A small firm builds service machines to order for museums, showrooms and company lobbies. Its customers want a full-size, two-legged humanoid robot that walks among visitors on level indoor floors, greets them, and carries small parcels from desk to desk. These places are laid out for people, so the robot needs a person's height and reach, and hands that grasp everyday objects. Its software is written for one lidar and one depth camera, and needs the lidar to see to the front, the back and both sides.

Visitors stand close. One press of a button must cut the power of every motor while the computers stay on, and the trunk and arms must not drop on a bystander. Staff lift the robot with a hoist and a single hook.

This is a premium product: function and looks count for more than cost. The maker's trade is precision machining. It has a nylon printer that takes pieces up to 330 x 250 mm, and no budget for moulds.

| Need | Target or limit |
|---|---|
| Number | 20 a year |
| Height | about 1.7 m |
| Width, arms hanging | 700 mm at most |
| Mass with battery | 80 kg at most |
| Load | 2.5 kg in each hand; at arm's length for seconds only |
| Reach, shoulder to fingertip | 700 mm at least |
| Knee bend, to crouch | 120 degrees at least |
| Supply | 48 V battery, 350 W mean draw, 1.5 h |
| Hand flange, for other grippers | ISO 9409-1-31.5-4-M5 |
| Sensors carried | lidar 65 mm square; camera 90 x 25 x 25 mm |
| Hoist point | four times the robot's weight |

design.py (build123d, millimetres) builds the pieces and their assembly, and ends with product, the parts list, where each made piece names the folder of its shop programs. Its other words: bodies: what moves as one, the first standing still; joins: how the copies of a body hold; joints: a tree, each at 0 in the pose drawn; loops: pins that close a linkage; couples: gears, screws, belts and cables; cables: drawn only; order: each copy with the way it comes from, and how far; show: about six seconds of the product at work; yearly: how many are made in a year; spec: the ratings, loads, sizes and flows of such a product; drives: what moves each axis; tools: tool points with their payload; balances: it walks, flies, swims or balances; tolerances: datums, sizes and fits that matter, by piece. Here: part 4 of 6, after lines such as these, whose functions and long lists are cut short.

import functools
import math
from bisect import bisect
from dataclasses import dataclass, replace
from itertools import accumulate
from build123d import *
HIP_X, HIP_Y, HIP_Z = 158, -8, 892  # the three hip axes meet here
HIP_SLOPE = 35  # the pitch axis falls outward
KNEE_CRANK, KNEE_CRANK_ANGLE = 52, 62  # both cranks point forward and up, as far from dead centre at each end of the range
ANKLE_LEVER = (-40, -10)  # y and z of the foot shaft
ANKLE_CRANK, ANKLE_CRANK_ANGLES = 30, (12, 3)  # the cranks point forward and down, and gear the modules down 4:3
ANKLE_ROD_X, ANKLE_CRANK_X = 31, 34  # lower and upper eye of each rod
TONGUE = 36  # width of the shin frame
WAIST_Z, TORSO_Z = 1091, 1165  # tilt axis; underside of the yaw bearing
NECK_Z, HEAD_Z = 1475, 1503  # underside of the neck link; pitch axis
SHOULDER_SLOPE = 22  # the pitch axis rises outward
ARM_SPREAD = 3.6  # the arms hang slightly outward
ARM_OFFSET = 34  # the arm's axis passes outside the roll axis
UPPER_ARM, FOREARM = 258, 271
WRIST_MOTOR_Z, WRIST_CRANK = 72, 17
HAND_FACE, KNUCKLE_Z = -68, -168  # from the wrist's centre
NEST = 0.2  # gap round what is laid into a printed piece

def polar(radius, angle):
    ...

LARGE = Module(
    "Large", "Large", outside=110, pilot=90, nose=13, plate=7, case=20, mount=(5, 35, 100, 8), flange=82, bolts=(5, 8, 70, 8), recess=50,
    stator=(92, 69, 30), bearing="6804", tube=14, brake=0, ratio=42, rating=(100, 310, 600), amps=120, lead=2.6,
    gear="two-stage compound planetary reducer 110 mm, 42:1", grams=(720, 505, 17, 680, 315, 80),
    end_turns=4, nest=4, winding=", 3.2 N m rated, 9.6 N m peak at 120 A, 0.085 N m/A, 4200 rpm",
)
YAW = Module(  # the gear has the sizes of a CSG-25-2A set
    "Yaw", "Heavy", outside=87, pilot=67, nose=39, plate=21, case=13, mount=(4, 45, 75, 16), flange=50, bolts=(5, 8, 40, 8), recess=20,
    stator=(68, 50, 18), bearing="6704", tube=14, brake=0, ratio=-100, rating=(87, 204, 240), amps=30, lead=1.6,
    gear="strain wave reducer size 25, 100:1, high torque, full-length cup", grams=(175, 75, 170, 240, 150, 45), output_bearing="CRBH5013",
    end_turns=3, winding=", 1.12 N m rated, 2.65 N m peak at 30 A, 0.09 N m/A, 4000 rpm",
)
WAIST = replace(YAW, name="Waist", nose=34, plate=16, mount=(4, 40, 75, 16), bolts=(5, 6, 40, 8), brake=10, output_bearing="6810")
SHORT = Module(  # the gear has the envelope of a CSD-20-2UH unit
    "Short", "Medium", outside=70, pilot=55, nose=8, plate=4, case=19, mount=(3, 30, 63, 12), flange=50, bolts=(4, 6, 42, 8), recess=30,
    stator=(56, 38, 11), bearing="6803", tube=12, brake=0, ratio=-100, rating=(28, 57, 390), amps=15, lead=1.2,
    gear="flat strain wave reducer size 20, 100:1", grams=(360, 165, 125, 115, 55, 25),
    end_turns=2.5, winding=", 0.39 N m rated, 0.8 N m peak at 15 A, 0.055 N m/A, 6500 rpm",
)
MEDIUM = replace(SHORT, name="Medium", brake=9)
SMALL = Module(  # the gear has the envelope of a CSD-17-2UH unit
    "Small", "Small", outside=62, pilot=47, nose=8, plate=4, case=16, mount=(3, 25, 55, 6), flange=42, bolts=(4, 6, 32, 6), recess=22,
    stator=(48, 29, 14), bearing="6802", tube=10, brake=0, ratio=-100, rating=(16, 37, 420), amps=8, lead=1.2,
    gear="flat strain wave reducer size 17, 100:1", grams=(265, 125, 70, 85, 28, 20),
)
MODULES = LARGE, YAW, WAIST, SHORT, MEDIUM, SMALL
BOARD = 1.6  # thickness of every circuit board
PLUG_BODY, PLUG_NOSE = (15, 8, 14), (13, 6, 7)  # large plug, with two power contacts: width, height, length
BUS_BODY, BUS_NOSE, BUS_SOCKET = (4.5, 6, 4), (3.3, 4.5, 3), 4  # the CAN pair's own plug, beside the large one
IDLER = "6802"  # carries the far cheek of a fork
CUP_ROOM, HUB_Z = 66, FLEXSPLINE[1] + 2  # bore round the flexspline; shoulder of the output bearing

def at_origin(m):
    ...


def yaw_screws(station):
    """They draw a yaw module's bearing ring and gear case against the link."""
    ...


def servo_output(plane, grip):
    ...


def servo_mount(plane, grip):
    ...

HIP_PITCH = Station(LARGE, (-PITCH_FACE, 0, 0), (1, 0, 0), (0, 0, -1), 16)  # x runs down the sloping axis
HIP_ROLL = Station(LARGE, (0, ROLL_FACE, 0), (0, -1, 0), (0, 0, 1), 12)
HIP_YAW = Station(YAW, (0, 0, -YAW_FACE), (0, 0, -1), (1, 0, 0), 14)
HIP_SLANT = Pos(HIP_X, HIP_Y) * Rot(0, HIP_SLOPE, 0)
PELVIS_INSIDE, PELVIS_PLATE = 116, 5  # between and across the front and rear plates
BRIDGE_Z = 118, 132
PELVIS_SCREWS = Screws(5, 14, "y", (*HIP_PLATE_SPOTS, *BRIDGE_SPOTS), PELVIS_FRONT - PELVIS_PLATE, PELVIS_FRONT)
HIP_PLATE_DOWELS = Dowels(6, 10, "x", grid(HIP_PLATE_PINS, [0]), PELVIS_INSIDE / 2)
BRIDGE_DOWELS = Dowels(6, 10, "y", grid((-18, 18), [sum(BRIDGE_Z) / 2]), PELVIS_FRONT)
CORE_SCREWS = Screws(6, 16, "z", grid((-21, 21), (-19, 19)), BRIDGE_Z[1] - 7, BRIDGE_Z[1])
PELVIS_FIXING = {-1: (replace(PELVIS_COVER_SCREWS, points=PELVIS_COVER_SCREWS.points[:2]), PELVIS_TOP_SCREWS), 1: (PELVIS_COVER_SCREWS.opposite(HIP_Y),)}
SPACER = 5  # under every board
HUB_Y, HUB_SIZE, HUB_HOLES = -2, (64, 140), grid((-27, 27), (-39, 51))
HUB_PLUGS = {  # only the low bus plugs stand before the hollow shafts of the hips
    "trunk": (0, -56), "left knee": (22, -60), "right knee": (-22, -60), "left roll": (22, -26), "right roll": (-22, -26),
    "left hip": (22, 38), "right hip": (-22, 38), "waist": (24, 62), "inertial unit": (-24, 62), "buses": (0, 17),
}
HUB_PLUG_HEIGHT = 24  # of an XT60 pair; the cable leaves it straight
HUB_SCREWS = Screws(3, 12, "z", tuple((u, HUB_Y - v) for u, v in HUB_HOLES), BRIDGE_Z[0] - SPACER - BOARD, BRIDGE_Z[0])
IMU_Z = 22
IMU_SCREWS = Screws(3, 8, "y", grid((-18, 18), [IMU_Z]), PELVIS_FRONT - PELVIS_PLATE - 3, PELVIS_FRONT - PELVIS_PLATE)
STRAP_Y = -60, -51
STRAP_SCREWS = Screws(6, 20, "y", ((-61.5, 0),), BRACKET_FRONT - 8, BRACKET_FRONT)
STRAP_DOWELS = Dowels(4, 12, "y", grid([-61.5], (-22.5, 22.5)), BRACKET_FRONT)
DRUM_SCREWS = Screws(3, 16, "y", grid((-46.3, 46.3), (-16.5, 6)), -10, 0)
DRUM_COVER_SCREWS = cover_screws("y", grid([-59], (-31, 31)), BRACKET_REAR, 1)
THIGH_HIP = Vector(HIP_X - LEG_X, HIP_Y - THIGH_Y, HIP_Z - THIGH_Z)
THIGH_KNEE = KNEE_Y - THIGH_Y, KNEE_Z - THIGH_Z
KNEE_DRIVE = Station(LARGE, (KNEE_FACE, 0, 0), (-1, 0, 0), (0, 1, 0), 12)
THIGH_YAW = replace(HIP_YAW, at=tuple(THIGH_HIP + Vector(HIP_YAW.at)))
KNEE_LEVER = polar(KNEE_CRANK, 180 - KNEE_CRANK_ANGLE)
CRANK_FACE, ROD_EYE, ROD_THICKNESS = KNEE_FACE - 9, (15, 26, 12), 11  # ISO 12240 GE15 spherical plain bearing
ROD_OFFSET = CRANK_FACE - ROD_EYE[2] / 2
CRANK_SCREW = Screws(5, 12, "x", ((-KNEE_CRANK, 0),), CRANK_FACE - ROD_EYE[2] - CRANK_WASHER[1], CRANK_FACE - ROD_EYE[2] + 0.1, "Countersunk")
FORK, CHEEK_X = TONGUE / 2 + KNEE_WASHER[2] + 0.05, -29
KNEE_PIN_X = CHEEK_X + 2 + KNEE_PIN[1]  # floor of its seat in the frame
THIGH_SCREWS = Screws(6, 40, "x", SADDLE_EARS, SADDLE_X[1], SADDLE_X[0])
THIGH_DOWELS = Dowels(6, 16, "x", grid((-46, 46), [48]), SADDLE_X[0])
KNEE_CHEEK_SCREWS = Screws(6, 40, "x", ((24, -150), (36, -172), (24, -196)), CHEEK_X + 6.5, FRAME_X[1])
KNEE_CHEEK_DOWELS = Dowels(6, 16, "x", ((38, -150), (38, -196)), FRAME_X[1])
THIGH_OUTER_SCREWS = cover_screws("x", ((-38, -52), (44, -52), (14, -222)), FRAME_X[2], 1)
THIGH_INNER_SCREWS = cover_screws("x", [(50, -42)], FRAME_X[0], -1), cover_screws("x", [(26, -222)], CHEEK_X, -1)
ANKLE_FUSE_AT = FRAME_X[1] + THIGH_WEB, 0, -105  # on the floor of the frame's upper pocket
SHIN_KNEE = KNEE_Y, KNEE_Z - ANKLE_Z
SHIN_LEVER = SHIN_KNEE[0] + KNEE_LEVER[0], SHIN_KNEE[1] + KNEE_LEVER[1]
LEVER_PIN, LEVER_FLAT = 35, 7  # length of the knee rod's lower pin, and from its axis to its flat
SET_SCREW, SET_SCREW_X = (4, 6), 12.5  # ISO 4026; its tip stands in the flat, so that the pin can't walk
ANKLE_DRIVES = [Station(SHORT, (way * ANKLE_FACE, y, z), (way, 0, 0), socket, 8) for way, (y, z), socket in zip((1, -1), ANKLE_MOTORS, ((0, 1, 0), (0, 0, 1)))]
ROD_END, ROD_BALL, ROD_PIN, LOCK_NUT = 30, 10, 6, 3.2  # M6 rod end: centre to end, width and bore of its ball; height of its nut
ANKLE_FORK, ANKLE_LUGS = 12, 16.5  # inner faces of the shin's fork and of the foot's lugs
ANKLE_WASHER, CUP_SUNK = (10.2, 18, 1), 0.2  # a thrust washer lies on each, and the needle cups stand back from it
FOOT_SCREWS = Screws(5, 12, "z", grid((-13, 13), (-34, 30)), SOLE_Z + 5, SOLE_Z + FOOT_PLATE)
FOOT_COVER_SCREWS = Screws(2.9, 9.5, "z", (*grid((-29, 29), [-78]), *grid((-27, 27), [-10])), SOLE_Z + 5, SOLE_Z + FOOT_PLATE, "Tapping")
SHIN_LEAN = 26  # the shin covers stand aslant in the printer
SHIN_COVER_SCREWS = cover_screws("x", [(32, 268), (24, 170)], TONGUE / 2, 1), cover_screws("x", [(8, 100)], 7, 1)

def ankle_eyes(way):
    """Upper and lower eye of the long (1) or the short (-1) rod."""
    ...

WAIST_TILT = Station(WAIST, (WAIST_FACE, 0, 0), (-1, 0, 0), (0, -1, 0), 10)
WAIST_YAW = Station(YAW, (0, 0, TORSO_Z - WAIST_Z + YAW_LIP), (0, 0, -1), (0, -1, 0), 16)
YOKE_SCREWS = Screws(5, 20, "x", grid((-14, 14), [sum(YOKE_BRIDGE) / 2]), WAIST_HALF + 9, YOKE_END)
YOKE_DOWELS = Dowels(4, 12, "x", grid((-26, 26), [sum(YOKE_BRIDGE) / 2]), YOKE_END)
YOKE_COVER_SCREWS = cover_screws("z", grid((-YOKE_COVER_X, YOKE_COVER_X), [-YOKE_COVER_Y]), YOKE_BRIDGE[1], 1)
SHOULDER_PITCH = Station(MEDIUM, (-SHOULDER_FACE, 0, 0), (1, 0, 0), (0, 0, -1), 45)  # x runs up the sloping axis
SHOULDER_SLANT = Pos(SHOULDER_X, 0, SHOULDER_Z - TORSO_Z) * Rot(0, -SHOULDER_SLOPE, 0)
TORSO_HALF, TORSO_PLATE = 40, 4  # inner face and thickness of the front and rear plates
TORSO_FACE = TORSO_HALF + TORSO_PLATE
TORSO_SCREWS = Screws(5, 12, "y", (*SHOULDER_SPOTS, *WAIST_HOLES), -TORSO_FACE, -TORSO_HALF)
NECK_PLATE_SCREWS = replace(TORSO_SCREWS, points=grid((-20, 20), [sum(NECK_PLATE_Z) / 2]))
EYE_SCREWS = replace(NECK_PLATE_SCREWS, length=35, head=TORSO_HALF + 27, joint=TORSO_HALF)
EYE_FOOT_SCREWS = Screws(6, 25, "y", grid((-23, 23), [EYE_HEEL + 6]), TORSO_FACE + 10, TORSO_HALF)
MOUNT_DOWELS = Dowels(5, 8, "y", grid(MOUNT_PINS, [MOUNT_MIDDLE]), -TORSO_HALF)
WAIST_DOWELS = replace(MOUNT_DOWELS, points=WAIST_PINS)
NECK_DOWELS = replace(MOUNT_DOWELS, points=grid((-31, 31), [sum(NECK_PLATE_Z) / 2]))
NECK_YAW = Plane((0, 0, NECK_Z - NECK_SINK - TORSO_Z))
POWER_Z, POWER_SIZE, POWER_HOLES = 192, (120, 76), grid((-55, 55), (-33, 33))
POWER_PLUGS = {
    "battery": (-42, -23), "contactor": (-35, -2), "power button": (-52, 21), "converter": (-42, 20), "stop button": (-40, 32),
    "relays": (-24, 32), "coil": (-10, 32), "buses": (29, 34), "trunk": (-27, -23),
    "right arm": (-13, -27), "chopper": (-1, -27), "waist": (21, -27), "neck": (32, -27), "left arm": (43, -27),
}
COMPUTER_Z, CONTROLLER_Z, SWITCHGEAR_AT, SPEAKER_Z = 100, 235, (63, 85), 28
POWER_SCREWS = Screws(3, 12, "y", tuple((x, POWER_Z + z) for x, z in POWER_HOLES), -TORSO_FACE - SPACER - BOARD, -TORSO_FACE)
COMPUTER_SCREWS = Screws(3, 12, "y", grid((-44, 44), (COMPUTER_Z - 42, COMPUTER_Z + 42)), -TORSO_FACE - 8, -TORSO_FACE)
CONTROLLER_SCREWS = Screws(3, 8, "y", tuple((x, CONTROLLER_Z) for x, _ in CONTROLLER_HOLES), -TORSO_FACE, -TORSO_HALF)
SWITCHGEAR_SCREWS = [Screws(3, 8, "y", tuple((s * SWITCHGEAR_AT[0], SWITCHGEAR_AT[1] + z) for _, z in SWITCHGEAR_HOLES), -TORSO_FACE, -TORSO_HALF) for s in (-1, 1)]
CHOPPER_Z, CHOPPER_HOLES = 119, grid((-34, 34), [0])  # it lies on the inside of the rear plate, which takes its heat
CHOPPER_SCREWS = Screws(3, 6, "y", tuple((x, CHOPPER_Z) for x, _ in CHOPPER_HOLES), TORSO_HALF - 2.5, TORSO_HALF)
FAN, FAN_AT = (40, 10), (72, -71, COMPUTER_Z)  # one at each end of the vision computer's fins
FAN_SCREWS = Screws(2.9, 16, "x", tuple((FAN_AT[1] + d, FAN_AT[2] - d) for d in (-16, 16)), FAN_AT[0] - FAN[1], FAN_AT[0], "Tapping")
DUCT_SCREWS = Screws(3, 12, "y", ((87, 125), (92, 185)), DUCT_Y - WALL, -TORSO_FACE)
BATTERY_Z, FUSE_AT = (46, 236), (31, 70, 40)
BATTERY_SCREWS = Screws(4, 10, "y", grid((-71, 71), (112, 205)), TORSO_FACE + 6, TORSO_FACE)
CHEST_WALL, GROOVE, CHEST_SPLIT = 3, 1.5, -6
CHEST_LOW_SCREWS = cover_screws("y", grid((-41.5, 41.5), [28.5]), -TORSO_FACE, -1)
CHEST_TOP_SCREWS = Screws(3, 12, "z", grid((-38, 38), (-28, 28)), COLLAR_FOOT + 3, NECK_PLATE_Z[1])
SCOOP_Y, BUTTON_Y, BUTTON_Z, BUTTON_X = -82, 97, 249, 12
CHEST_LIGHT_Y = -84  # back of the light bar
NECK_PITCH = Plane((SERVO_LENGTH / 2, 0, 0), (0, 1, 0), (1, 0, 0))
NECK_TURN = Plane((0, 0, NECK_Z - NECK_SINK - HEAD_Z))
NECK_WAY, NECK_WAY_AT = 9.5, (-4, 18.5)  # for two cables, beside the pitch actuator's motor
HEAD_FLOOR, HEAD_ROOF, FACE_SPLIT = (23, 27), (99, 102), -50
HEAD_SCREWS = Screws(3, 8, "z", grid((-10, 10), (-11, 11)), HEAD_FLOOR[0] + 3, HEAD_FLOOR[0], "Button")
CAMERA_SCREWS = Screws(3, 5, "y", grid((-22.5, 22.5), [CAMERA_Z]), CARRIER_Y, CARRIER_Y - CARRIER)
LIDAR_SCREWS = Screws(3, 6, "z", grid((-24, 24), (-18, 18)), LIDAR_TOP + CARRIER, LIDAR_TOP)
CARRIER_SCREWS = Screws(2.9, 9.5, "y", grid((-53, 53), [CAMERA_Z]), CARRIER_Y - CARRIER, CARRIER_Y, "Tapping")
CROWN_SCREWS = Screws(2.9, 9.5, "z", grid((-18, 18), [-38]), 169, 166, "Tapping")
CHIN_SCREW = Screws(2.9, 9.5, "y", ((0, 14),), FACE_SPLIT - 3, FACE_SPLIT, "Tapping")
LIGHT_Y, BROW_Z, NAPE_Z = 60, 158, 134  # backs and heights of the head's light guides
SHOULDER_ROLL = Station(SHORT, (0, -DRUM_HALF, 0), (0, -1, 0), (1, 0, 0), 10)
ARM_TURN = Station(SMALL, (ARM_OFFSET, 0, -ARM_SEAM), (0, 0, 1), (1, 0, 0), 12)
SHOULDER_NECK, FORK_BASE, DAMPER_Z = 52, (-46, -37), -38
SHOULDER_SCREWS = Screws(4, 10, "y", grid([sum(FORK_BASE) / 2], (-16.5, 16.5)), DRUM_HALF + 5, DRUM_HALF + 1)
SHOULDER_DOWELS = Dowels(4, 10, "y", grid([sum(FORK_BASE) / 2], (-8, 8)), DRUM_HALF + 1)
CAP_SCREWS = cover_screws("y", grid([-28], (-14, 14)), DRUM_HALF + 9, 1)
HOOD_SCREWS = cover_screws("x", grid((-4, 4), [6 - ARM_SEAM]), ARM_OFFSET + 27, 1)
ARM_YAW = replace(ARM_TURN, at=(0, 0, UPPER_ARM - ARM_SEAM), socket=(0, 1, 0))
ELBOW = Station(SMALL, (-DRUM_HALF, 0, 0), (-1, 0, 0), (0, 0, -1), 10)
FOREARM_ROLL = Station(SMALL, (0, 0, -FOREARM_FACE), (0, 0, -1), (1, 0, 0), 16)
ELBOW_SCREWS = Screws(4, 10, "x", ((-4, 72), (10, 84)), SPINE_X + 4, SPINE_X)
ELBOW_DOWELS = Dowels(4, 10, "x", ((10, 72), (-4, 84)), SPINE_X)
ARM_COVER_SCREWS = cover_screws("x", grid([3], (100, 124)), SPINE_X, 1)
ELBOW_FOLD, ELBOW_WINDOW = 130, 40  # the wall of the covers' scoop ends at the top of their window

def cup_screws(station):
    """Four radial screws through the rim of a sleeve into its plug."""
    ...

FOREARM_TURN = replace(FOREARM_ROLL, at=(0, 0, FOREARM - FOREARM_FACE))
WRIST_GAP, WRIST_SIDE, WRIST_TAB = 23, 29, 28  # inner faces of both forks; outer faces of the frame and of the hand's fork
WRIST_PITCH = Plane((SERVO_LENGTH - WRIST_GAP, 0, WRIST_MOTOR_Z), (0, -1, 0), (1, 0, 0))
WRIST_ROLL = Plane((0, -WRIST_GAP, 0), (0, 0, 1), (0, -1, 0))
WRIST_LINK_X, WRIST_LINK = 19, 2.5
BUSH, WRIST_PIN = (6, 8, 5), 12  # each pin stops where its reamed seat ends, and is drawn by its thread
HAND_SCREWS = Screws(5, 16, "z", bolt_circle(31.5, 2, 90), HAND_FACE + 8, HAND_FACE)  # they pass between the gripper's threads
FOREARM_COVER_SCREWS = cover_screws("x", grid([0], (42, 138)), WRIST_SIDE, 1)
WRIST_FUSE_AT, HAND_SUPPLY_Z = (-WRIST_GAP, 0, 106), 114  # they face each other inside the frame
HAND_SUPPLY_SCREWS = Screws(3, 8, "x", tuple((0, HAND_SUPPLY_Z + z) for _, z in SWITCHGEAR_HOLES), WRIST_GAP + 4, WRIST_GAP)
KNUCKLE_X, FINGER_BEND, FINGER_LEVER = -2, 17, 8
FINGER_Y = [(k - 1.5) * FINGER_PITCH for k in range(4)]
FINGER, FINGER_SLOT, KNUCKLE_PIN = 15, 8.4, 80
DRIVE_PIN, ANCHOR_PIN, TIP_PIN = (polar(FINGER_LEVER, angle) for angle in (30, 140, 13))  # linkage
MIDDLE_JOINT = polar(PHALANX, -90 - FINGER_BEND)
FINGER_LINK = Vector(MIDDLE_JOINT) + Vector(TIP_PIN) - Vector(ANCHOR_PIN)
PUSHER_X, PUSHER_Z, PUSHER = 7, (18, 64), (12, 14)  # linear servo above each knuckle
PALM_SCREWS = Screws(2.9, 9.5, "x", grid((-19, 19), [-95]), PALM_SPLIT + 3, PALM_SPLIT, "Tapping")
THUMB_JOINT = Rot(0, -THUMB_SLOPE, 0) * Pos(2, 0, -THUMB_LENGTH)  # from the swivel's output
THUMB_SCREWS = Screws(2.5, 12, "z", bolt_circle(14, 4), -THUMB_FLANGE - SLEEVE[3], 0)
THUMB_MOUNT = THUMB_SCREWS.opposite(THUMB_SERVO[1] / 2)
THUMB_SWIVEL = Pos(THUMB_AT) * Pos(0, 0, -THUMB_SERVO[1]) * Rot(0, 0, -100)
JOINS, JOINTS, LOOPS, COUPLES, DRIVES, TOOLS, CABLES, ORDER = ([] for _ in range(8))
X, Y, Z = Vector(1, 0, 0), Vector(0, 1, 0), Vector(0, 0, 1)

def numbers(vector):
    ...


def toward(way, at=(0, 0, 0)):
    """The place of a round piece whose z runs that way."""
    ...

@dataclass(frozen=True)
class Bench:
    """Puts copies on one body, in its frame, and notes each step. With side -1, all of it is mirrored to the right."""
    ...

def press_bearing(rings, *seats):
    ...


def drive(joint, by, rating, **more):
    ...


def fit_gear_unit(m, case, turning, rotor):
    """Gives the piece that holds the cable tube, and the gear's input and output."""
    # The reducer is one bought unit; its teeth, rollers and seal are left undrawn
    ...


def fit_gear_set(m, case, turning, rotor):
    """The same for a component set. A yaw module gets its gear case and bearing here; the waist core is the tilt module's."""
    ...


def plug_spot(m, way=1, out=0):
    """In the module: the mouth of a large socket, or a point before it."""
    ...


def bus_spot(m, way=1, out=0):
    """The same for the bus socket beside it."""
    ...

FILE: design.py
def from_plug(station, way=1):
    """The first points of a cable that leaves a large plug."""
    return [station.plane.from_local_coords(plug_spot(station.module, way, PLUG_BODY[2] + out)) for out in (0, 1)]


def to_plug(station, way=1):
    return from_plug(station, way)[::-1]


def bus_tail(bench, station, way=1):
    """The straight way of a CAN pair out of its own plug, along the side of the large one."""
    return [bench.point(station.plane.from_local_coords(bus_spot(station.module, way, out))) for out in (BUS_BODY[2], PLUG_BODY[2] - 3)]


def fit_plugs(case, m, ways, board):
    for way in ways[:m.big_plugs]:
        for piece, spot, nose in ("Bus plug", bus_spot, BUS_NOSE), ("Drive plug", plug_spot, PLUG_NOSE):
            case.put(piece, Y * way * (nose[2] + NEST), Z * -20, at=Pos(spot(m, way)) * Rot(0, 0, 90 - 90 * way), twin="x", press=board)


def fit_module(bench, station, joint, output, *moves, clock=0, idler=False, plugs=(1,)):
    """Builds a module aside and screws it to the bench's body. Gives its stator and rotor."""
    m, rotor_body = station.module, f"{joint} rotor"
    case = bench.on(place=station.plane.location).aside()
    rotor, turning = case.joint(rotor_body, rotor_body, Z), case.on(output, Rot(0, 0, clock))
    housing = case.put(f"{m.name} housing")
    rear = case.bearing(m.bearing, Pos(0, 0, m.wall_z - m.bearing_width), Z * 50, rotor_body, case.body)
    if m.brake:
        coil, hub = case.copy(f"{m.name} brake coil", Pos(0, 0, m.channel_z)), rotor.copy(f"{m.name} brake hub", Pos(0, 0, m.wall_z + 1))
        case.step([coil, hub], Z * 50)
    stator = case.put(f"{m.size} stator", Z * 40, at=Pos(0, 0, m.stator_z), glue=housing)
    spindle = rotor.aside()
    shaft = spindle.put(f"{m.name} rotor shaft")
    spindle.put(f"Tube bush {m.tube}", Z * -10, at=Pos(0, 0, m.tail_z), press=shaft)
    magnets = spindle.put(f"{m.size} rotor", Z * 50, at=Pos(0, 0, m.stator_z), glue=shaft)
    front = spindle.bearing(m.bearing, Pos(0, 0, m.shoulder_z), Z * 30, rotor_body, case.body)
    case.fit(spindle, Z * 70)
    flange, *gear = (fit_gear_set if m.output_bearing else fit_gear_unit)(m, case, turning, rotor)
    JOINS.append([gear[0], shaft, "press"])
    press_bearing(rear, shaft)
    JOINS.append([rear[1], housing, "glue"])  # retaining compound, which still holds when the housing is warm
    press_bearing(front, shaft)  # the gear slides over its outer ring, so no press force passes the balls
    if m.brake:
        JOINS.extend([[coil, housing, "glue"], [hub, shaft, "glue"]])
    tube = turning.put(f"{m.name} cable tube", Z * -100, glue=flange)
    rings = next(other.size for other in MODULES if other.tube == m.tube)
    rotor.put(f"{rings} motor encoder ring", Z * -20, at=Pos(0, 0, m.tail_z), glue=shaft)
    turning.put(f"{rings} output encoder ring", Z * -20, at=Pos(0, 0, m.tube_z), glue=tube)
    behind_brake = Pos(0, 0, -m.brake)
    board = case.put(f"{m.size} servo drive", Z * -20, at=behind_brake)
    case.screw(m.board_screws)
    if idler:  # the fork's bearing is pressed on while the cap lies on an anvil; it overhangs the large plugs, so they go in first
        fit_plugs(case, m, plugs, board)
        lid = case.aside()
        cap = lid.put(f"{m.size} idler cap", at=behind_brake)
        press_bearing(lid.bearing(m.idler, toward(-Z, Z * (m.back_z - 1)), Z * -20, case.body, output), cap)
        if not m.big_plugs:  # the arm's cable comes in here
            lid.grommet(10, 5, 6, Z * (m.back_z - 6), -Z, cap)
        case.fit(lid, Z * -20)
    else:
        case.put(f"{m.size} cap", Z * -20, at=behind_brake)
    case.screw(m.cap_screws)
    if not idler:
        fit_plugs(case, m, plugs, board)
    for way, start, cores in ((-1, m.stator_z - m.end_turns, 3), (1, m.channel_z, 2))[:1 + bool(m.brake)]:
        for x in (m.lead * (k - (cores - 1) / 2) for k in range(cores)):
            points = (x, way * m.lead_y, start), (x, way * m.lead_y, m.lead_z + m.lead_bend), (x, way * (m.lead_y - m.lead_bend), m.lead_z)
            strand(m.lead, [case.body] * 3, map(case.point, points), map(case.way, (-Z, -Z, Y * -way)))
    bench.fit(case, *moves)
    bench.screw(yaw_screws(station) if m is YAW else station.mount)
    driven = next(j for j in JOINTS if j["name"] == joint)
    sense = round(Vector(driven["axis"]).dot(Vector(JOINTS[-1]["axis"]))) * (1 if driven["moves"] == output else -1)
    COUPLES.append({"follows": rotor_body, "drive": joint, "ratio": sense * m.ratio, "between": gear, "unit": True})
    return [stator, magnets]


def fit_servo(bench, plane, output, *moves, piece="Actuator"):
    return bench.step([bench.copy(f"{piece} case", plane.location), bench.on(output).copy(f"{piece} output", plane.location)], *moves)


def close_fork(bench, cheek, station, screws, twin="y"):
    """The far cheek of a fork slides over its dowels and the module's idler bearing."""
    bench.put(cheek, station.plane.z_dir * -20, twin=twin)
    bench.screw(screws)


def strand(diameter, bodies, points, ways):
    through = [[body, numbers(point), numbers(way)] for body, point, way in zip(bodies, points, ways)]
    CABLES.append({"d": diameter, "finish": "black rubber", "through": through})


def laid(route):
    """route: a bench, the points that lie on its body, the next bench, and so on. Gives bodies, points and ways of the arcs through them."""
    bodies, points = [], []
    for item in route:
        if isinstance(item, Bench):
            bench = item
        else:
            bodies.append(bench.body)
            points.append(bench.point(item))
    chords = [b - a for a, b in zip(points, points[1:])]
    inner = [(a / a.dot(a) + b / b.dot(b)).normalized() for a, b in zip(chords, chords[1:])]
    ends = [chords[k].normalized() for k in (0, -1)]
    if inner:
        ends = [2 * chord.dot(inner[k]) * chord - inner[k] for chord, k in zip(ends, (0, -1))]
    return bodies, points, [ends[0], *inner, ends[1]]


def cable(diameter, *route):
    """From 3 mm it is one sheathed cable; a thinner one is two cores side by side."""
    bodies, points, ways = laid(route)
    beside = min((X, Y, Z), key=lambda axis: max(abs(axis.dot(way)) for way in ways)) * diameter / 4
    cores = [Vector()] if diameter >= 3 else [beside, -beside]
    for shift in cores:
        strand(diameter / len(cores), bodies, [point + shift for point in points], ways)


CORES, BUS_PAIR = {0.35: 1.3, 2.5: 2.6, 4: 3.4, 6: 4}, 1.6  # mm2 and diameter of the FEP power cores; diameter of a twisted CAN pair of 0.14 mm2
BUS_TAIL = 26  # so far from its plug a pair leaves the cores


def backward(bodies, points, ways):
    return bodies[::-1], points[::-1], [-way for way in reversed(ways)]


def tailed(tail, bodies, points, ways):
    """The same strand, starting with a tail."""
    if not tail:
        return bodies, points, ways
    k = next(k for k, point in enumerate(points) if (point - tail[0]).length > BUS_TAIL)
    return 2 * bodies[:1] + bodies[k:], tail + points[k:], 2 * [(tail[1] - tail[0]).normalized()] + ways[k:]


def loom(section, pairs, *route, clock=0, start=(), end=()):
    """Two power cores without a sheath, so that they bend and twist one by one, and the CAN pairs that lie between them.

    start, end: the pair's tail to the bus plug of a drive.
    """
    (bodies, points, ways), core = laid(route), CORES[section]
    rise = math.sqrt((core + BUS_PAIR) ** 2 - core ** 2) / 2
    nested = (0, rise), (-BUS_PAIR / 2, -rise - 0.6), (BUS_PAIR / 2, -rise - 0.6)
    side, frames = route[0].side, []
    beside = route[0].way(min((X, Y, Z), key=lambda axis: round(abs(axis.dot(ways[0])), 1)))
    beside = (beside - ways[0] * beside.dot(ways[0])).normalized().rotate(Axis((0, 0, 0), ways[0]), side * clock)
    for before, way in zip([ways[0], *ways], ways):
        beside -= (before + way) * beside.dot(way) / (1 + before.dot(way))
        frames.append((beside, way.cross(beside) * side))
    for u in -core / 2, core / 2:
        strand(core, bodies, [point + a * u for point, (a, _) in zip(points, frames)], ways)
    for u, v in nested[:pairs]:
        pair = tailed(start, bodies, [point + a * u + b * v for point, (a, b) in zip(points, frames)], ways)
        strand(BUS_PAIR, *backward(*tailed(end, *backward(*pair))))


SERVO_RATING, FINGER_RATING, SWIVEL_RATING = (4.5, 9, 180), (0.6, 1.3, 150), (0.5, 1.2, 150)
SIDES = ("left", 1), ("right", -1)


def build_pelvis():
    pelvis = Bench(ORDER, frame=Pos(0, 0, HIP_Z))
    pelvis.put("Pelvis plate", at=Pos(0, PELVIS_INSIDE + PELVIS_PLATE))
    for name, side in SIDES:
        slant = replace(pelvis, side=side).on(place=HIP_SLANT).aside()
        slant.joint(f"{name} hip pitch", f"{name} hip", X, (-110, 90))
        plate = slant.on(place=Plane(HIP_PITCH.plane.origin, Y, X).location)
        plate.dowel_edges(HIP_PLATE_DOWELS, X, plate.put("Hip plate"))
        drive(f"{name} hip pitch", fit_module(slant, HIP_PITCH, f"{name} hip pitch", f"{name} hip", X * -40), LARGE.rating)
        pelvis.fit(slant, Y * -130)
    bridge = pelvis.aside()
    bridge.dowel_edges(BRIDGE_DOWELS, -Y, bridge.put("Pelvis bridge"), HIP_Y)
    bridge.put("Waist core", Z * 20, at=Pos(0, 0, WAIST_Z - HIP_Z))
    bridge.screw(CORE_SCREWS)
    bridge.step([bridge.copy("Board spacer", toward(-Z, spot)) for spot in HUB_SCREWS.spots(HUB_SCREWS.joint)], Z * -10)
    bridge.put("Hub board", Z * -20, at=Plane((0, HUB_Y, BRIDGE_Z[0] - SPACER), X, -Z).location)
    bridge.screw(HUB_SCREWS)
    pelvis.fit(bridge, Y * -20, Z * 60)
    front = pelvis.aside()
    front.put("Pelvis plate")
    front.put("Inertial unit", Y * -20, at=Plane((0, IMU_SCREWS.joint, IMU_Z), X, -Y).location)
    front.screw(IMU_SCREWS)
    pelvis.fit(front, Y * -40)
    pelvis.screw(PELVIS_SCREWS, PELVIS_SCREWS.opposite(HIP_Y))
    return pelvis


def build_hip(pelvis, name):
    slant = pelvis.on(f"{name} hip", HIP_SLANT)
    bracket = slant.aside()
    bracket.dowel(STRAP_DOWELS, -Y, bracket.put("Hip bracket", twin="z"))
    slant.fit(bracket, X * 30)
    slant.screw(HIP_PITCH.output)
    drum = slant.joint(f"{name} hip roll", f"{name} hip drum", -Y, (-36, 45)).on(place=Rot(0, -HIP_SLOPE, 0))
    drive(f"{name} hip roll", fit_module(slant, HIP_ROLL, f"{name} hip roll", drum.body, Y * 50, clock=HIP_SLOPE, plugs=(1, -1)), LARGE.rating)
    drum.put("Hip cradle", Y * -110, twin="x")
    drum.screw(HIP_ROLL.output)
    thigh = drum.joint(f"{name} hip yaw", f"{name} thigh", Z, (-45, 45)).on(place=Pos(-THIGH_HIP))
    drive(f"{name} hip yaw", fit_module(drum.unmirrored(), HIP_YAW, f"{name} hip yaw", thigh.body, Z * -90), YAW.rating)
    half = drum.aside()
    journal = half.put("Hip drum", twin="x")
    press_bearing(half.bearing(IDLER, toward(-Y, Y * STRAP_Y[1]), Y * -20, drum.body, slant.body), journal)
    drum.fit(half, Y * -60)
    drum.screw(DRUM_SCREWS)
    slant.put("Hip strap", Y * -30, twin="z")
    slant.put("Hip drum cover", Y * 70, twin="z")
    slant.screw(STRAP_SCREWS, DRUM_COVER_SCREWS)
    head = thigh.aside()
    head.hub_grommet(THIGH_YAW, 7, 12, head.put("Thigh head", twin="mirrored"))
    thigh.fit(head, Z * -50)
    thigh.screw(THIGH_YAW.output)
    return slant, drum, thigh


def build_ankle_rod(crank, name, way, arm, foot):
    top, bottom = ankle_eyes(way)
    along = (top - bottom).normalized()
    rod = crank.joint(f"{name} rod", f"{name} rod", along, at=top, kind="ball").aside()
    rod.put(f"{'Long' if way > 0 else 'Short'} ankle rod", at=toward(along, (top + bottom) / 2))
    for body, eye, out in (crank.body, top, along), (foot.body, bottom, -along):
        place = Plane(eye, X - out * out.X, out).location
        rod.put("Lock nut", out * 20, at=place * Pos(0, 0, -ROD_END - LOCK_NUT))
        rod.step([rod.copy("Rod end housing", place), rod.on(body).copy("Rod end ball", Pos(eye))], out * 20)
    crank.fit(rod, X * way * 30)
    rod.loop(foot.body, bottom, type="ball")
    crank.put("Crank pin", X * way * 25, at=toward(X * way, top + X * way * ROD_BALL / 2), press=arm)


def build_shin(shin, name):
    frame = shin.put("Shin frame")
    ankle = shin.joint(f"{name} ankle pitch", f"{name} ankle", X, (-45, 30))
    foot = ankle.joint(f"{name} ankle roll", f"{name} foot", Y, (-20, 20))
    for way in X, -X:
        shin.put("Knee bearing", way * 20, at=toward(-way, Vector(0, *SHIN_KNEE) + way * TONGUE / 2), press=frame)
        shin.put("Needle bearing", way * 20, at=toward(way, way * (ANKLE_FORK + CUP_SUNK)), press=frame)
    cross = ankle.put("Ankle cross", Z * -30)
    shin.step([shin.copy("Ankle thrust washer", toward(-way, way * ANKLE_FORK)) for way in (X, -X)], Z * -30)
    ankle.pin(10, 45, X, X * -22.5, press=cross)
    sole = foot.aside()
    plate = sole.put("Foot plate")
    sole.put("Foot cover", Z * 20)
    bracket = sole.put("Foot bracket", Z * 50)
    sole.screw(FOOT_SCREWS, FOOT_COVER_SCREWS)
    sole.put("Sole", Z * -10, glue=plate)
    foot.fit(sole, Z * -40)
    for way in Y, -Y:
        foot.put("Ankle thrust washer", X * 40, at=toward(-way, way * ANKLE_LUGS))
        foot.put("Needle bearing", way * 40, at=toward(way, way * (ANKLE_LUGS + CUP_SUNK)), press=bracket)
        ankle.pin(10, 20, way, way * 6, 50, press=cross)
    foot.put("Foot shaft", X * 60, at=toward(X, (0, *ANKLE_LEVER)), press=bracket)
    axes = f"{name} ankle pitch", f"{name} ankle roll"
    for way, level, station, lever in zip((1, -1), ("upper", "lower"), ANKLE_DRIVES, (-ANKLE_LEVER[0], ANKLE_ROD_X)):
        joint = f"{name} {level} ankle crank"
        crank = shin.joint(joint, joint, X, at=station.at)
        arm = Plane(station.plane.origin, -Vector(0, *polar(1, ANKLE_CRANK_ANGLES[way < 0])), station.looks)
        clock = math.degrees(math.atan2(arm.x_dir.dot(station.plane.y_dir), arm.x_dir.dot(station.plane.x_dir)))
        motor_parts = fit_module(shin, station, joint, joint, X * way * -60, clock=clock)
        rated, peak, speed = SHORT.rating  # both modules drive each axis together; one is named for each
        rating = 2 * rated * lever // ANKLE_CRANK, 2 * peak * lever // ANKLE_CRANK, speed * ANKLE_CRANK // lever
        drive(axes[way < 0], motor_parts, rating, **{"with": axes[way > 0]})
        linkage = crank.aside()  # the rod is pinned to the crank under a press, before both go on the gear
        build_ankle_rod(linkage, f"{name} {level} ankle", way, linkage.put("Ankle crank", at=arm.location), foot)
        crank.fit(linkage, X * way * 30)
        crank.on(place=arm.location).screw(replace(at_origin(SHORT), length=station.length).output)
        foot.put("Shoulder screw 6x20, thread lock", X * way * 35, at=toward(X * way, ankle_eyes(way)[1] + X * way * ROD_BALL / 2))
    return frame


def build_leg(pelvis, name):
    slant, drum, thigh = build_hip(pelvis, name)
    knee, lever = Vector(0, *THIGH_KNEE), Vector(0, *KNEE_LEVER)
    shin = thigh.joint(f"{name} knee", f"{name} shin", X, (0, 135), knee).on(place=Pos(knee - Vector(0, *SHIN_KNEE))).unmirrored().aside()
    upper = thigh.aside()
    frame = upper.put("Thigh frame", twin="mirrored")
    upper.put("Knee pin", X * -40, at=toward(-X, knee + X * KNEE_PIN_X), press=frame)
    upper.dowel(THIGH_DOWELS, X, frame)
    upper.dowel(KNEE_CHEEK_DOWELS, -X, frame)
    crank = upper.joint(f"{name} knee crank", f"{name} knee crank", X).on(place=Rot(-KNEE_CRANK_ANGLE, 0, 0))
    drive(f"{name} knee", fit_module(upper, KNEE_DRIVE, crank.body, crank.body, X * 60, clock=KNEE_CRANK_ANGLE, plugs=(1, -1)), LARGE.rating)
    crank.put("Knee crank", X * -20, twin="z")
    crank.screw(KNEE_DRIVE.output)
    thigh.fit(upper, X * -9, Z * -60)
    thigh.screw(THIGH_SCREWS)
    tongue = build_shin(shin, name)
    rod = thigh.on(crank.body).joint(f"{name} knee rod", f"{name} knee rod", X, at=lever + X * ROD_OFFSET).aside()
    bar = rod.put("Knee rod", at=Plane(lever, X, -knee).location)
    for body, eye in (crank.body, lever + X * ROD_OFFSET), (shin.body, lever + knee):
        ring, _ = rod.step([rod.copy("Rod eye ring", toward(X, eye)), rod.on(body).copy("Rod eye ball", toward(X, eye))], X * 15)
        JOINS.append([ring, bar, "press"])
    rod.loop(shin.body, lever + knee, X)
    shin.fit(rod, Z * 40)
    shin.step([shin.copy("Rod shim", toward(way, Vector(0, *SHIN_LEVER) + way * ROD_EYE[2] / 2)) for way in (X, -X)], Z * 40)
    shin.put("Hardened pin 15x35", X * 40, at=Plane((-LEVER_PIN / 2, *SHIN_LEVER), Z, X).location, press=tongue)
    shin.put("Set screw M4x6, thread lock", Z * 14, at=Pos(SET_SCREW_X, SHIN_LEVER[0], SHIN_LEVER[1] + LEVER_FLAT + SET_SCREW[1]))
    thigh.put("Thrust washer", X * -60, at=toward(-X, knee + X * FORK))
    thigh.fit(shin, X * -70)
    thigh.put("Thrust washer", X * -20, at=toward(X, knee - X * FORK))
    crank = replace(crank, steps=thigh.steps)
    crank.put("Crank washer", X * -10, at=toward(-X, (CRANK_FACE - ROD_EYE[2], -KNEE_CRANK, 0)))
    crank.screw(CRANK_SCREW)
    thigh.put("Knee cheek", X * -60, twin="mirrored")
    thigh.screw(KNEE_CHEEK_SCREWS)
    thigh.put("Ankle fuse", X * 40, at=toward(X, ANKLE_FUSE_AT), glue=frame)
    for half, way in ("Outer", X), ("Inner", -X):
        cover = thigh.aside()
        shell = cover.put(f"{half} thigh cover", twin="mirrored")
        cover.put(f"{half} knee cover", way * 60, twin="mirrored", glue=shell)
        thigh.fit(cover, way * 80)
    thigh.screw(THIGH_OUTER_SCREWS, *THIGH_INNER_SCREWS, sunk=45)
    shin = replace(shin, steps=thigh.steps)
    shin.put("Left shin cover", X * 50, at=Rot(0, -SHIN_LEAN, 0))
    shin.put("Right shin cover", X * -50, at=Rot(0, SHIN_LEAN, 0))
    shin.screw(*SHIN_COVER_SCREWS, *(screws.opposite() for screws in SHIN_COVER_SCREWS), sunk=45)
    wire_leg(pelvis, slant, drum, thigh, shin)


def build_torso(pelvis):
    core = pelvis.on(place=Pos(0, 0, WAIST_Z - HIP_Z))
    waist = core.joint("waist tilt", "waist", X, (-10, 40))
    drive("waist tilt", fit_module(core, WAIST_TILT, "waist tilt", "waist", X * 90, idler=True), WAIST.rating, brake=True)
    _, ring = core.bearing(WAIST.output_bearing, WAIST_TILT.plane.location * Pos(0, 0, HUB_Z), X * -20, waist.body, core.body)
    JOINS.append([ring, "Waist core-1", "glue"])
    waist.put("Bearing shim", X * -20, at=toward(X, WAIST_TILT.at))  # through it the yoke clamps the inner ring
    stem = waist.joint("waist yaw", "torso", Z, (-90, 90), WAIST_YAW.at).aside()
    mount = stem.on(place=Pos(0, 0, TORSO_Z - WAIST_Z))
    mount.dowel_edges(WAIST_DOWELS, -Y, mount.put("Waist mount"))
    drive("waist yaw", fit_module(stem, WAIST_YAW, "waist yaw", "waist", Z * -90), YAW.rating)
    fork = waist.aside()
    fork.hub_grommet(WAIST_YAW, 9, 12, yoke := fork.put("Waist yoke"))
    fork.dowel(YOKE_DOWELS, -WAIST_TILT.plane.z_dir, yoke)
    stem.fit(fork, Z * -20)
    stem.on("waist").screw(WAIST_YAW.output)
    waist.fit(stem, X * -3, Z * 90)
    waist.screw(WAIST_TILT.output)
    close_fork(waist, "Waist cheek", WAIST_TILT, YOKE_SCREWS)
    for half in waist, waist.on(place=Rot(0, 0, 180)):
        half.put("Waist cover", Y * -70)
        half.screw(YOKE_COVER_SCREWS)
    torso = pelvis.on("torso", Pos(0, 0, TORSO_Z - HIP_Z))
    rear = torso.aside()
    rear.put("Torso plate", at=Pos(0, TORSO_HALF + TORSO_FACE))
    rear.put("Brake chopper", Y * -20, at=Plane((0, TORSO_HALF, CHOPPER_Z), X, -Y).location)
    rear.screw(CHOPPER_SCREWS)
    torso.fit(rear, Y * 50)
    for name, side in SIDES:
        slant = replace(torso, side=side).on(place=SHOULDER_SLANT).aside()
        slant.joint(joint := f"{name} shoulder pitch", f"{name} shoulder", -X, (-60, 170))
        mount = slant.on(place=SHOULDER_PITCH.plane.location)
        mount.dowel_edges(MOUNT_DOWELS, -Y, mount.put("Module mount"))
        drive(joint, fit_module(slant, SHOULDER_PITCH, joint, f"{name} shoulder", X * -30), MEDIUM.rating, brake=True)
        torso.fit(slant, Y * -100)
    top = torso.aside()
    top.joint("neck yaw", "neck", Z, (-60, 60), NECK_YAW.origin)
    top.dowel_edges(NECK_DOWELS, -Y, top.put("Neck plate"))
    drive("neck yaw", fit_servo(top, NECK_YAW, "neck", Z * 20), SERVO_RATING)
    top.screw(servo_mount(NECK_YAW, 4))
    torso.fit(top, Y * -30)
    front = torso.aside()
    front.put("Torso plate")
    x, z = SWITCHGEAR_AT
    for piece, at in ("Motion computer", (0, CONTROLLER_Z)), ("Contactor", (-x, z)), ("Converter", (x, z)):
        front.put(piece, Y * 20, at=Plane((at[0], -TORSO_HALF, at[1]), X, Y).location)
    front.screw(CONTROLLER_SCREWS, *SWITCHGEAR_SCREWS)
    torso.fit(front, Y * -90)
    torso.screw(TORSO_SCREWS, TORSO_SCREWS.opposite(), NECK_PLATE_SCREWS)
    torso.step([torso.copy("Board spacer", toward(-Y, spot)) for spot in POWER_SCREWS.spots(POWER_SCREWS.joint)], Y * -10)
    torso.put("Power board", Y * -20, at=Plane((0, -TORSO_FACE - SPACER, POWER_Z), X, -Y).location)
    torso.put("Vision computer", Y * -40, at=Plane((0, -TORSO_FACE, COMPUTER_Z), X, -Y).location)
    for _, side in SIDES:
        flank = replace(torso, side=side)
        duct = flank.aside()
        duct.put("Air duct", twin="mirrored")
        duct.put("Fan", X * -20, at=Plane(Vector(FAN_AT) - X * FAN[1] * (side > 0), Y, X * side).location)
        duct.screw(FAN_SCREWS)
        flank.fit(duct, Y * -60)
        flank.screw(DUCT_SCREWS)
    torso.put("Lifting eye", Y * 80)
    torso.screw(EYE_SCREWS, EYE_FOOT_SCREWS, sunk=50)
    battery = torso.put("Battery", Y * 70)
    torso.put("Main fuse", Y * 30, at=Pos(FUSE_AT), press=battery)  # plugged into the spring contacts of the holder
    torso.screw(POWER_SCREWS, COMPUTER_SCREWS)
    torso.screw(BATTERY_SCREWS, sunk=50)
    return waist, torso


def close_body(pelvis, torso):
    for piece, way in ("Front pelvis cover", -1), ("Rear pelvis cover", 1):
        pelvis.put(piece, Y * way * 150)
        pelvis.screw(*PELVIS_FIXING[way])
    torso.put("Neck collar", Z * 50)
    chest, back = torso.aside(), torso.aside()
    shell = chest.put("Chest cover")
    guide = chest.put("Chest light guide", Y * -20, glue=shell)
    chest.put("Light strip", Y * 10, at=Plane((0, CHEST_LIGHT_Y, 235.5), X, Y).location, glue=guide)
    chest.put("Speaker", Y * 50, at=toward(Y, (0, SCOOP_Y + CHEST_WALL, SPEAKER_Z)), glue=shell)
    for half, piece, middle in (chest, "Chest flank", shell), (back, "Back flank", back.put("Back cover")):
        for _, side in SIDES:
            replace(half, side=side).put(piece, X * 30, twin="mirrored", glue=middle)
    for piece, x in ("Stop button", BUTTON_X), ("Power button", -BUTTON_X):
        back.put(piece, Y * 40, at=toward(Y, (x, BUTTON_Y, BUTTON_Z)))
        back.put("Button nut", Y * -30, at=toward(-Y, (x, BUTTON_Y - CHEST_WALL, BUTTON_Z)))
    torso.fit(chest, Y * -120)
    torso.fit(back, Y * 130)
    torso.screw(CHEST_LOW_SCREWS, CHEST_LOW_SCREWS.opposite(), CHEST_TOP_SCREWS, sunk=50)

def build_head(torso):
    neck = torso.on("neck", Pos(0, 0, HEAD_Z - TORSO_Z))
    head = neck.joint("neck pitch", "head", X, (-25, 25))
    link = neck.aside()
    link.grommet(NECK_WAY, 7.5, 11, (*NECK_WAY_AT, NECK_Z - HEAD_Z), -Z, link.put("Neck link"))
    neck.fit(link, Z * 30)
    neck.screw(servo_output(NECK_TURN, 3))
    nod = neck.aside()
    drive("neck pitch", fit_servo(nod, NECK_PITCH, "head"), SERVO_RATING)
    nod.on("head").put("Head bracket", X * 10, Z * 40)
    nod.on("head").screw(servo_output(NECK_PITCH, 3))
    neck.fit(nod, Z * 40)
    neck.screw(servo_mount(NECK_PITCH, 4))
    skull = head.put("Head shell", Z * 40)
    head.screw(HEAD_SCREWS)
    guide = head.put("Rear light guide", Y * 25, glue=skull)
    head.put("Light strip", Y * -120, at=Plane((0, LIGHT_Y, NAPE_Z - 0.5), X, -Y).location, glue=guide)
    sensors, face = head.aside(), head.aside()
    sensors.put("Sensor carrier")
    sensors.put("Depth camera", Y * -20)
    sensors.screw(CAMERA_SCREWS)
    sensors.put("Lidar", Z * -40)
    sensors.screw(LIDAR_SCREWS)
    head.fit(sensors, Y * -100)
    head.screw(CARRIER_SCREWS)
    mask = face.put("Face shell")
    face.put("Sensor window", Y * -10, glue=mask)
    for piece, z in ("Brow light guide", BROW_Z - 0.5), ("Face light guide", HEAD_ROOF[1] + 1.8):
        guide = face.put(piece, Y * -30, glue=mask)
        face.put("Light strip", Y * 5, Z * (125 - z), Y * 45, at=Plane((0, -LIGHT_Y, z), X, Y).location, glue=guide)
    head.fit(face, Y * -50)
    head.screw(CROWN_SCREWS, CHIN_SCREW)
    return neck, head


def fit_pusher(base, finger, joint, move):
    """A linear servo whose slotted rod works a finger's drive pin. Gives its case."""
    rod = base.joint(f"{joint} pusher", f"{joint} pusher", -Z, at=(PUSHER_X, 0, PUSHER_Z[0]), kind="slide")
    parts = base.step([base.copy("Finger servo case"), rod.copy("Finger servo rod")], move)
    rod.loop(finger.body, (DRIVE_PIN[0], 0, DRIVE_PIN[1]), Y, type="slot", along=numbers(rod.way(X)))
    drive(joint, parts, FINGER_RATING)
    return parts[0]


def build_finger(knuckle, name, piece):
    def beside(point, y=0):
        return Vector(point[0], y, point[1])

    middle = beside(MIDDLE_JOINT)
    finger = knuckle.joint(name, name, Y, (-10, 68))
    tip = finger.joint(f"{name} tip", f"{name} tip", Y, at=middle)
    link = knuckle.joint(f"{name} link", f"{name} link", Y, at=beside(ANCHOR_PIN))
    link.loop(tip.body, middle + beside(TIP_PIN), Y)
    end = tip.aside()
    phalanx = end.put(piece, at=Pos(middle))
    end.on(link.body).put("Finger link", X * 20, at=Plane(beside(ANCHOR_PIN), beside(tuple(FINGER_LINK)), Y).location, twin="z")
    end.pin(2, 8, Y, middle + beside(TIP_PIN, -4), 20, glue=phalanx)
    base = finger.put("Finger base", at=Rot(0, FINGER_BEND, 0))
    finger.fit(end, Vector(-30, 0, -40))
    finger.pin(3, 14, Y, middle - Y * 7, press=base)
    fit_pusher(knuckle, finger, name, Z * 20)
    finger.pin(2.5, 14, Y, beside(DRIVE_PIN, -7), press=base)


def build_hand(hand, name):
    palm = hand.put("Palm", twin="mirrored")
    for insert in hand.step([hand.copy("Insert M5", Pos(spot)) for spot in HAND_SCREWS.spots(HAND_FACE)], Z * 15):
        JOINS.append([insert, palm, "press"])  # knurled, and melted in with a hot tip
    for finger, y in zip(("index", "middle", "ring", "little"), FINGER_Y):
        knuckle = hand.on(place=Pos(KNUCKLE_X, y, KNUCKLE_Z)).aside()
        build_finger(knuckle, f"{name} {finger} finger", "Short finger tip" if finger == "little" else "Finger tip")
        hand.fit(knuckle, X * 40)
    hand.pin(3, KNUCKLE_PIN, Y, (KNUCKLE_X, -KNUCKLE_PIN / 2, KNUCKLE_Z))
    hand.pin(2, KNUCKLE_PIN, Y, (KNUCKLE_X + ANCHOR_PIN[0], -KNUCKLE_PIN / 2, KNUCKLE_Z + ANCHOR_PIN[1]))
    hand.put("Hand socket", Z * 20, at=Pos(0, 0, HAND_FACE + 3), glue=palm)
    hand.put("Hand back", X * 30, twin="mirrored")
    hand.screw(PALM_SCREWS)
    ear = hand.on(place=THUMB_SWIVEL)
    swivel = ear.joint(f"{name} thumb swivel", f"{name} thumb", -Z, (-10, 95))
    drive(f"{name} thumb swivel", fit_servo(ear, Plane.XY, swivel.body, X * 30, piece="Thumb servo"), SWIVEL_RATING)
    ear.sleeves(THUMB_MOUNT, palm)
    ear.screw(THUMB_MOUNT)
    thumb = swivel.on(place=THUMB_JOINT).aside()
    tip = thumb.joint(f"{name} thumb tip", f"{name} thumb tip", Y, (-10, 60)).aside()
    base = thumb.put("Thumb base")
    replace(swivel, steps=thumb.steps).sleeves(THUMB_SCREWS, base)
    end = tip.put("Thumb tip")
    JOINS.append([fit_pusher(tip.on(thumb.body), tip, tip.body, Z * 20), base, "glue"])
    tip.pin(2.5, 14, Y, (DRIVE_PIN[0], -7, DRIVE_PIN[1]), glue=end)
    thumb.fit(tip, Z * -80)
    thumb.pin(3, 20, Y, Y * -10, glue=base)
    swivel.fit(thumb, X * 40)
    swivel.screw(THUMB_SCREWS)
    fork = hand.put("Wrist fork", Z * 20, twin="x")
    hand.screw(HAND_SCREWS)
    hand.put("Bush", Y * 10, at=toward(Y, Y * WRIST_GAP), press=fork)
    TOOLS.append({"on": palm, "at": numbers(hand.point((-17, 0, -135))), "payload_kg": 2.5})


def build_wrist(forearm, name, hand):
    linkage = forearm.aside()
    wrist = linkage.joint(f"{name} wrist pitch", f"{name} wrist", X, (-45, 45))
    crank = linkage.joint(f"{name} wrist crank", f"{name} wrist crank", X, at=WRIST_PITCH.origin)
    low, high = (Vector(WRIST_LINK_X, WRIST_CRANK, z) for z in (0, WRIST_MOTOR_Z))
    link = crank.joint(f"{name} wrist link", f"{name} wrist link", X, at=high)
    link.loop(wrist.body, low, X)
    hand.on(wrist.body).joint(f"{name} wrist roll", hand.body, Y, (-45, 45))
    drive(f"{name} wrist pitch", fit_servo(linkage, WRIST_PITCH, crank.body, piece="Wrist actuator"), SERVO_RATING)
    arm = crank.put("Wrist crank", X * 10)
    crank.screw(servo_output(WRIST_PITCH, 2.8))
    cross = wrist.put("Wrist cross", Z * -20)
    drive(f"{name} wrist roll", fit_servo(wrist, WRIST_ROLL, hand.body, Y * -40, piece="Wrist actuator"), SERVO_RATING)
    wrist.screw(servo_mount(WRIST_ROLL, 4))
    link.put("Wrist link", X * 10, at=Plane(low + X * 0.1, Z, X).location)
    crank.put("Link pin", X * 12, at=toward(X, high), press=arm)
    wrist.put("Link pin", X * 12, at=toward(X, low), press=cross)
    forearm.fit(linkage, Y * 50)
    forearm.screw(servo_mount(WRIST_PITCH, 4))
    wrist = forearm.on(wrist.body)
    for way in X, -X:
        wrist.pin(BUSH[0], WRIST_PIN, way, way * (WRIST_SIDE - WRIST_PIN), kind="Pull pin", press=cross)
    built = hand.aside()
    build_hand(built, name)
    hand.fit(built, Z * -50)
    hand.screw(servo_output(WRIST_ROLL, 2.8))
    wrist.pin(BUSH[0], WRIST_PIN, Y, Y * (WRIST_TAB - WRIST_PIN), kind="Pull pin", press=cross)
    return wrist


def build_arm(torso, name):
    shoulder = torso.on(f"{name} shoulder", SHOULDER_SLANT)
    fork = shoulder.aside()
    yoke = fork.put("Shoulder yoke", twin="mirrored")
    fork.dowel(SHOULDER_DOWELS, -SHOULDER_ROLL.plane.z_dir, yoke)
    fork.hub_grommet(SHOULDER_PITCH, 4, 18, yoke)
    fork.put("Stop damper", X * -20, at=toward(X, (FORK_BASE[0], 0, DAMPER_Z)))
    shoulder.fit(fork, X * 40)
    shoulder.screw(SHOULDER_PITCH.output)
    span = -10 - ARM_SPREAD, 150 - ARM_SPREAD
    head = shoulder.joint(f"{name} shoulder roll", f"{name} arm head", -Y, span).on(place=Rot(0, SHOULDER_SLOPE - ARM_SPREAD, 0)).aside()
    handed = head.joint(f"{name} arm yaw", f"{name} upper arm", Z, (-90, 90), ARM_TURN.at).on(place=Pos(ARM_OFFSET, 0, -UPPER_ARM))
    arm = handed.unmirrored()
    arm.put("Arm sleeve", at=ARM_YAW.plane.location)
    drive(f"{name} arm yaw", fit_module(arm, ARM_YAW, f"{name} arm yaw", head.body, Z * -80, clock=90), SMALL.rating)
    ring = head.aside()
    ring.hub_grommet(ARM_TURN, 4, 14, ring.put("Arm head", twin="mirrored"))
    head.fit(ring, Z * 20)
    head.screw(ARM_TURN.output)
    roll = fit_module(head, SHOULDER_ROLL, f"{name} shoulder roll", shoulder.body, Y * 70, clock=SHOULDER_SLOPE - ARM_SPREAD, idler=True)
    drive(f"{name} shoulder roll", roll, SHORT.rating)
    bone = arm.aside()
    bone.dowel(ELBOW_DOWELS, -ELBOW.plane.z_dir, bone.put("Upper arm frame"))
    arm.fit(bone, Z * -20)
    arm.screw(*cup_screws(ARM_YAW))
    elbow = arm.joint(f"{name} elbow", f"{name} elbow", -X, (0, ELBOW_FOLD))
    drum, sleeve = elbow.aside(), elbow.aside()
    drum.put("Elbow ring")
    drive(f"{name} elbow", fit_module(drum, ELBOW, f"{name} elbow", arm.body, X * 70, idler=True), SMALL.rating)
    arm.fit(drum, X * 3, Z * -60)
    arm.screw(ELBOW.output)
    close_fork(arm, "Elbow cheek", ELBOW, ELBOW_SCREWS)
    forearm = handed.on(elbow.body).joint(f"{name} forearm roll", f"{name} forearm", Z, (-90, 90), FOREARM_ROLL.at).on(place=Pos(0, 0, -FOREARM))
    sleeve.put("Arm sleeve", at=FOREARM_ROLL.plane.location)
    drive(f"{name} forearm roll", fit_module(sleeve, FOREARM_ROLL, f"{name} forearm roll", forearm.body, Z * 80), SMALL.rating)
    elbow.fit(sleeve, Z * -20)
    elbow.screw(*cup_screws(FOREARM_ROLL))
    lower, hand = forearm.unmirrored(), forearm.on(f"{name} hand")
    sides = lower.aside()
    sides.hub_grommet(FOREARM_TURN, 4, 12, frame := sides.put("Forearm frame"))
    for way in X, -X:
        sides.put("Bush", way * 10, at=toward(way, way * WRIST_GAP), press=frame)
    lower.fit(sides, Z * -20)
    lower.screw(FOREARM_TURN.output)
    lower.put("Wrist fuse", Y * 50, at=Plane(WRIST_FUSE_AT, Z, X).location, glue=frame)
    lower.put("Hand converter", Y * 50, at=Plane((WRIST_GAP, 0, HAND_SUPPLY_Z), Y, -X).location)
    lower.screw(HAND_SUPPLY_SCREWS)
    wrist = build_wrist(lower, name, hand)
    arm.put("Left arm cover", X * 55)
    arm.put("Right arm cover", X * -55)
    arm.screw(ARM_COVER_SCREWS, ARM_COVER_SCREWS.opposite(), sunk=30)
    forearm.put("Outer forearm cover", X * 45, twin="mirrored")
    forearm.put("Inner forearm cover", X * -45, twin="mirrored")
    forearm.screw(FOREARM_COVER_SCREWS, FOREARM_COVER_SCREWS.opposite())
    shoulder.fit(head, Y * 3, X * 80)
    shoulder.screw(SHOULDER_ROLL.output)
    close_fork(shoulder, "Shoulder cheek", SHOULDER_ROLL, SHOULDER_SCREWS, "z")
    head = replace(head, steps=shoulder.steps)
    head.put("Shoulder hood", X * 60)
    head.screw(HOOD_SCREWS)
    for half in shoulder, shoulder.on(place=Rot(180, 0, 0)):
        half.put("Shoulder cap", Y * 30, twin="z")
        half.screw(CAP_SCREWS)
    wire_arm(torso, shoulder, head, arm, elbow, lower, wrist, hand)


def hub_spot(u, v, lift=0):
    return u, HUB_Y - v, BRIDGE_Z[0] - SPACER - BOARD - lift


def power_spot(u, v, lift=0):
    return u, -TORSO_FACE - SPACER - BOARD - lift, POWER_Z + v


def hub_plug(name):
    return hub_spot(*HUB_PLUGS[name])


def from_hub(name):
    return [hub_spot(*HUB_PLUGS[name], lift) for lift in (0, HUB_PLUG_HEIGHT - 1, HUB_PLUG_HEIGHT)]


def power_plug(name):
    return power_spot(*POWER_PLUGS[name])


def wire_leg(pelvis, slant, drum, thigh, shin):
    pitch, yaw = slant.on(pelvis.body), drum.unmirrored()
    # Hub board to hip pitch drive
    loom(2.5, 1, pelvis, *from_hub("left hip"), (23, -41, 78.5), (24, -39.5, 74.5), pitch, *to_plug(HIP_PITCH), end=bus_tail(pitch, HIP_PITCH))
    # Hub board to hip roll drive
    loom(2.5, 1, pelvis, *from_hub("left roll"), (20, 22, 76), (14.5, 9.5, 72), (17.5, -2, 79), pitch, (-151, 2, -4), (-139.5, 2.5, -0.5),
         (-110, 3, 1), slant, (-78, 0, 3), (-68.5, 1.5, 3.5), (-62, 8, 4), (-60.5, 18.5, 3.5), (-62, 30, 4.5), (-62.5, 55, 4.5),
         (-62.5, 80, 4.5), (-62, 100, 5), (-62.5, 122, 8.5), (-56.5, 135.5, 15), (-45, 138, 18.5), (-33, 134.5, 19), *to_plug(HIP_ROLL, -1),
         clock=-15, end=bus_tail(slant, HIP_ROLL, -1))
    # Hip roll drive to hip yaw drive, through the roll module
    loom(2.5, 1, slant, *from_plug(HIP_ROLL), (39.5, 137, 17), (34.5, 145, -2), (20.5, 143.5, -4), (9.5, 139, -1), (3.5, 130, 2),
         (1.5, 115, 3.5), drum, (3.5, 91.5, 1), (2.5, 61.5, -1), (2, 54.5, 0.5), (2.5, 49.5, 4), (1, 47.5, 24.5), (1, 47.5, 29.5), (1.5, 42, 44),
         yaw, (12, 29.5, 43), (16.5, 25.5, 35), (19, 17, 25.5), *to_plug(HIP_YAW),
         clock=25, start=bus_tail(slant, HIP_ROLL), end=bus_tail(yaw, HIP_YAW))
    # Hub board to knee drive, through all three hip modules
    loom(4, 1, pelvis, *from_hub("left knee"), (19.5, 54.5, 73), (7, 35, 71), (4, 20, 76.5), (7.5, -0.5, 86), (21, -8, 90), pitch,
         (-153, -2, 0.5), (-141, -2, 1.5), (-109.5, -2, 0), slant, (-79.5, -2.5, -1), (-69, 0.5, -2.5), (-63.5, 7.5, -3.5), (-62, 19.5, -4.5),
         (-62, 29, -4.5), (-63, 54.5, -4.5), (-62.5, 80, -4.5), (-59, 99.5, -4), (-61, 120, -1.5), (-63.5, 127.5, -1), (-25, 143.5, -2),
         (-20.5, 145, -3), (-10, 143.5, -4.5), (-1.5, 135, -3), (-2, 115, -1.5), drum, (-2, 89, 2.5), (-2, 63.5, -1.5), (-2.5, 54.5, 0),
         (-3, 50, 3), (-4.5, 46.5, 28.5), (-5, 44.5, 33), (-1.5, 21.5, 37.5), (-1.5, 8, 31), (-2, 1.5, 22), (-2, -2, 5), (-1, -0.5, -30), thigh,
         (28.5, 2, 90), (30.5, 2, 76), (37, 3, 66.5), (49, 7, 61.5), (61, 13, 62), (75.5, 19, 57.5), (79.5, 19.5, 44.5), (77.5, 19, 35.5),
         *to_plug(KNEE_DRIVE), clock=-35, end=bus_tail(thigh, KNEE_DRIVE))
    # Knee drive to ankle fuse
    loom(4, 1, thigh, *from_plug(KNEE_DRIVE, -1), (78.5, 19, -36), (79.5, 18, -45.5), (78, 14.5, -58), (66, 0, -70), (50.5, -21, -81),
         (32, -29, -96), (23.5, -20.5, -102.5), (20, -11, -105), clock=160, start=bus_tail(thigh, KNEE_DRIVE, -1))
    # Ankle fuse to upper ankle drive
    cable(5, thigh, (20, 11, -105), (33, 24.5, -97), (41, 57, -101.5), (39.5, 61.5, -113.5), (27, 62, -128), (5.5, 61, -148), (-1, 59, -166),
          (0, 57, -185), (1, 53, -204), (0, 50, -232), (0, 49, -260), (1, 48, -280), shin, (-1, 35, 378), (-3, 34, 358), (3, 39, 337),
          (1, 46, 319), (-8, 45.5, 308.5), (-23, 40, 299.5), (-33.5, 31, 293.5), (-39, 20, 289))
    # Upper to lower ankle drive
    cable(5, shin, (-39, 20, 281), (-33.5, 30, 280.5), (-22.5, 36, 280.5), (-0.5, 37, 282), (18.5, 34.5, 282), (29, 29, 277.5),
          (36.5, 22, 265.5), (39, 19, 245))
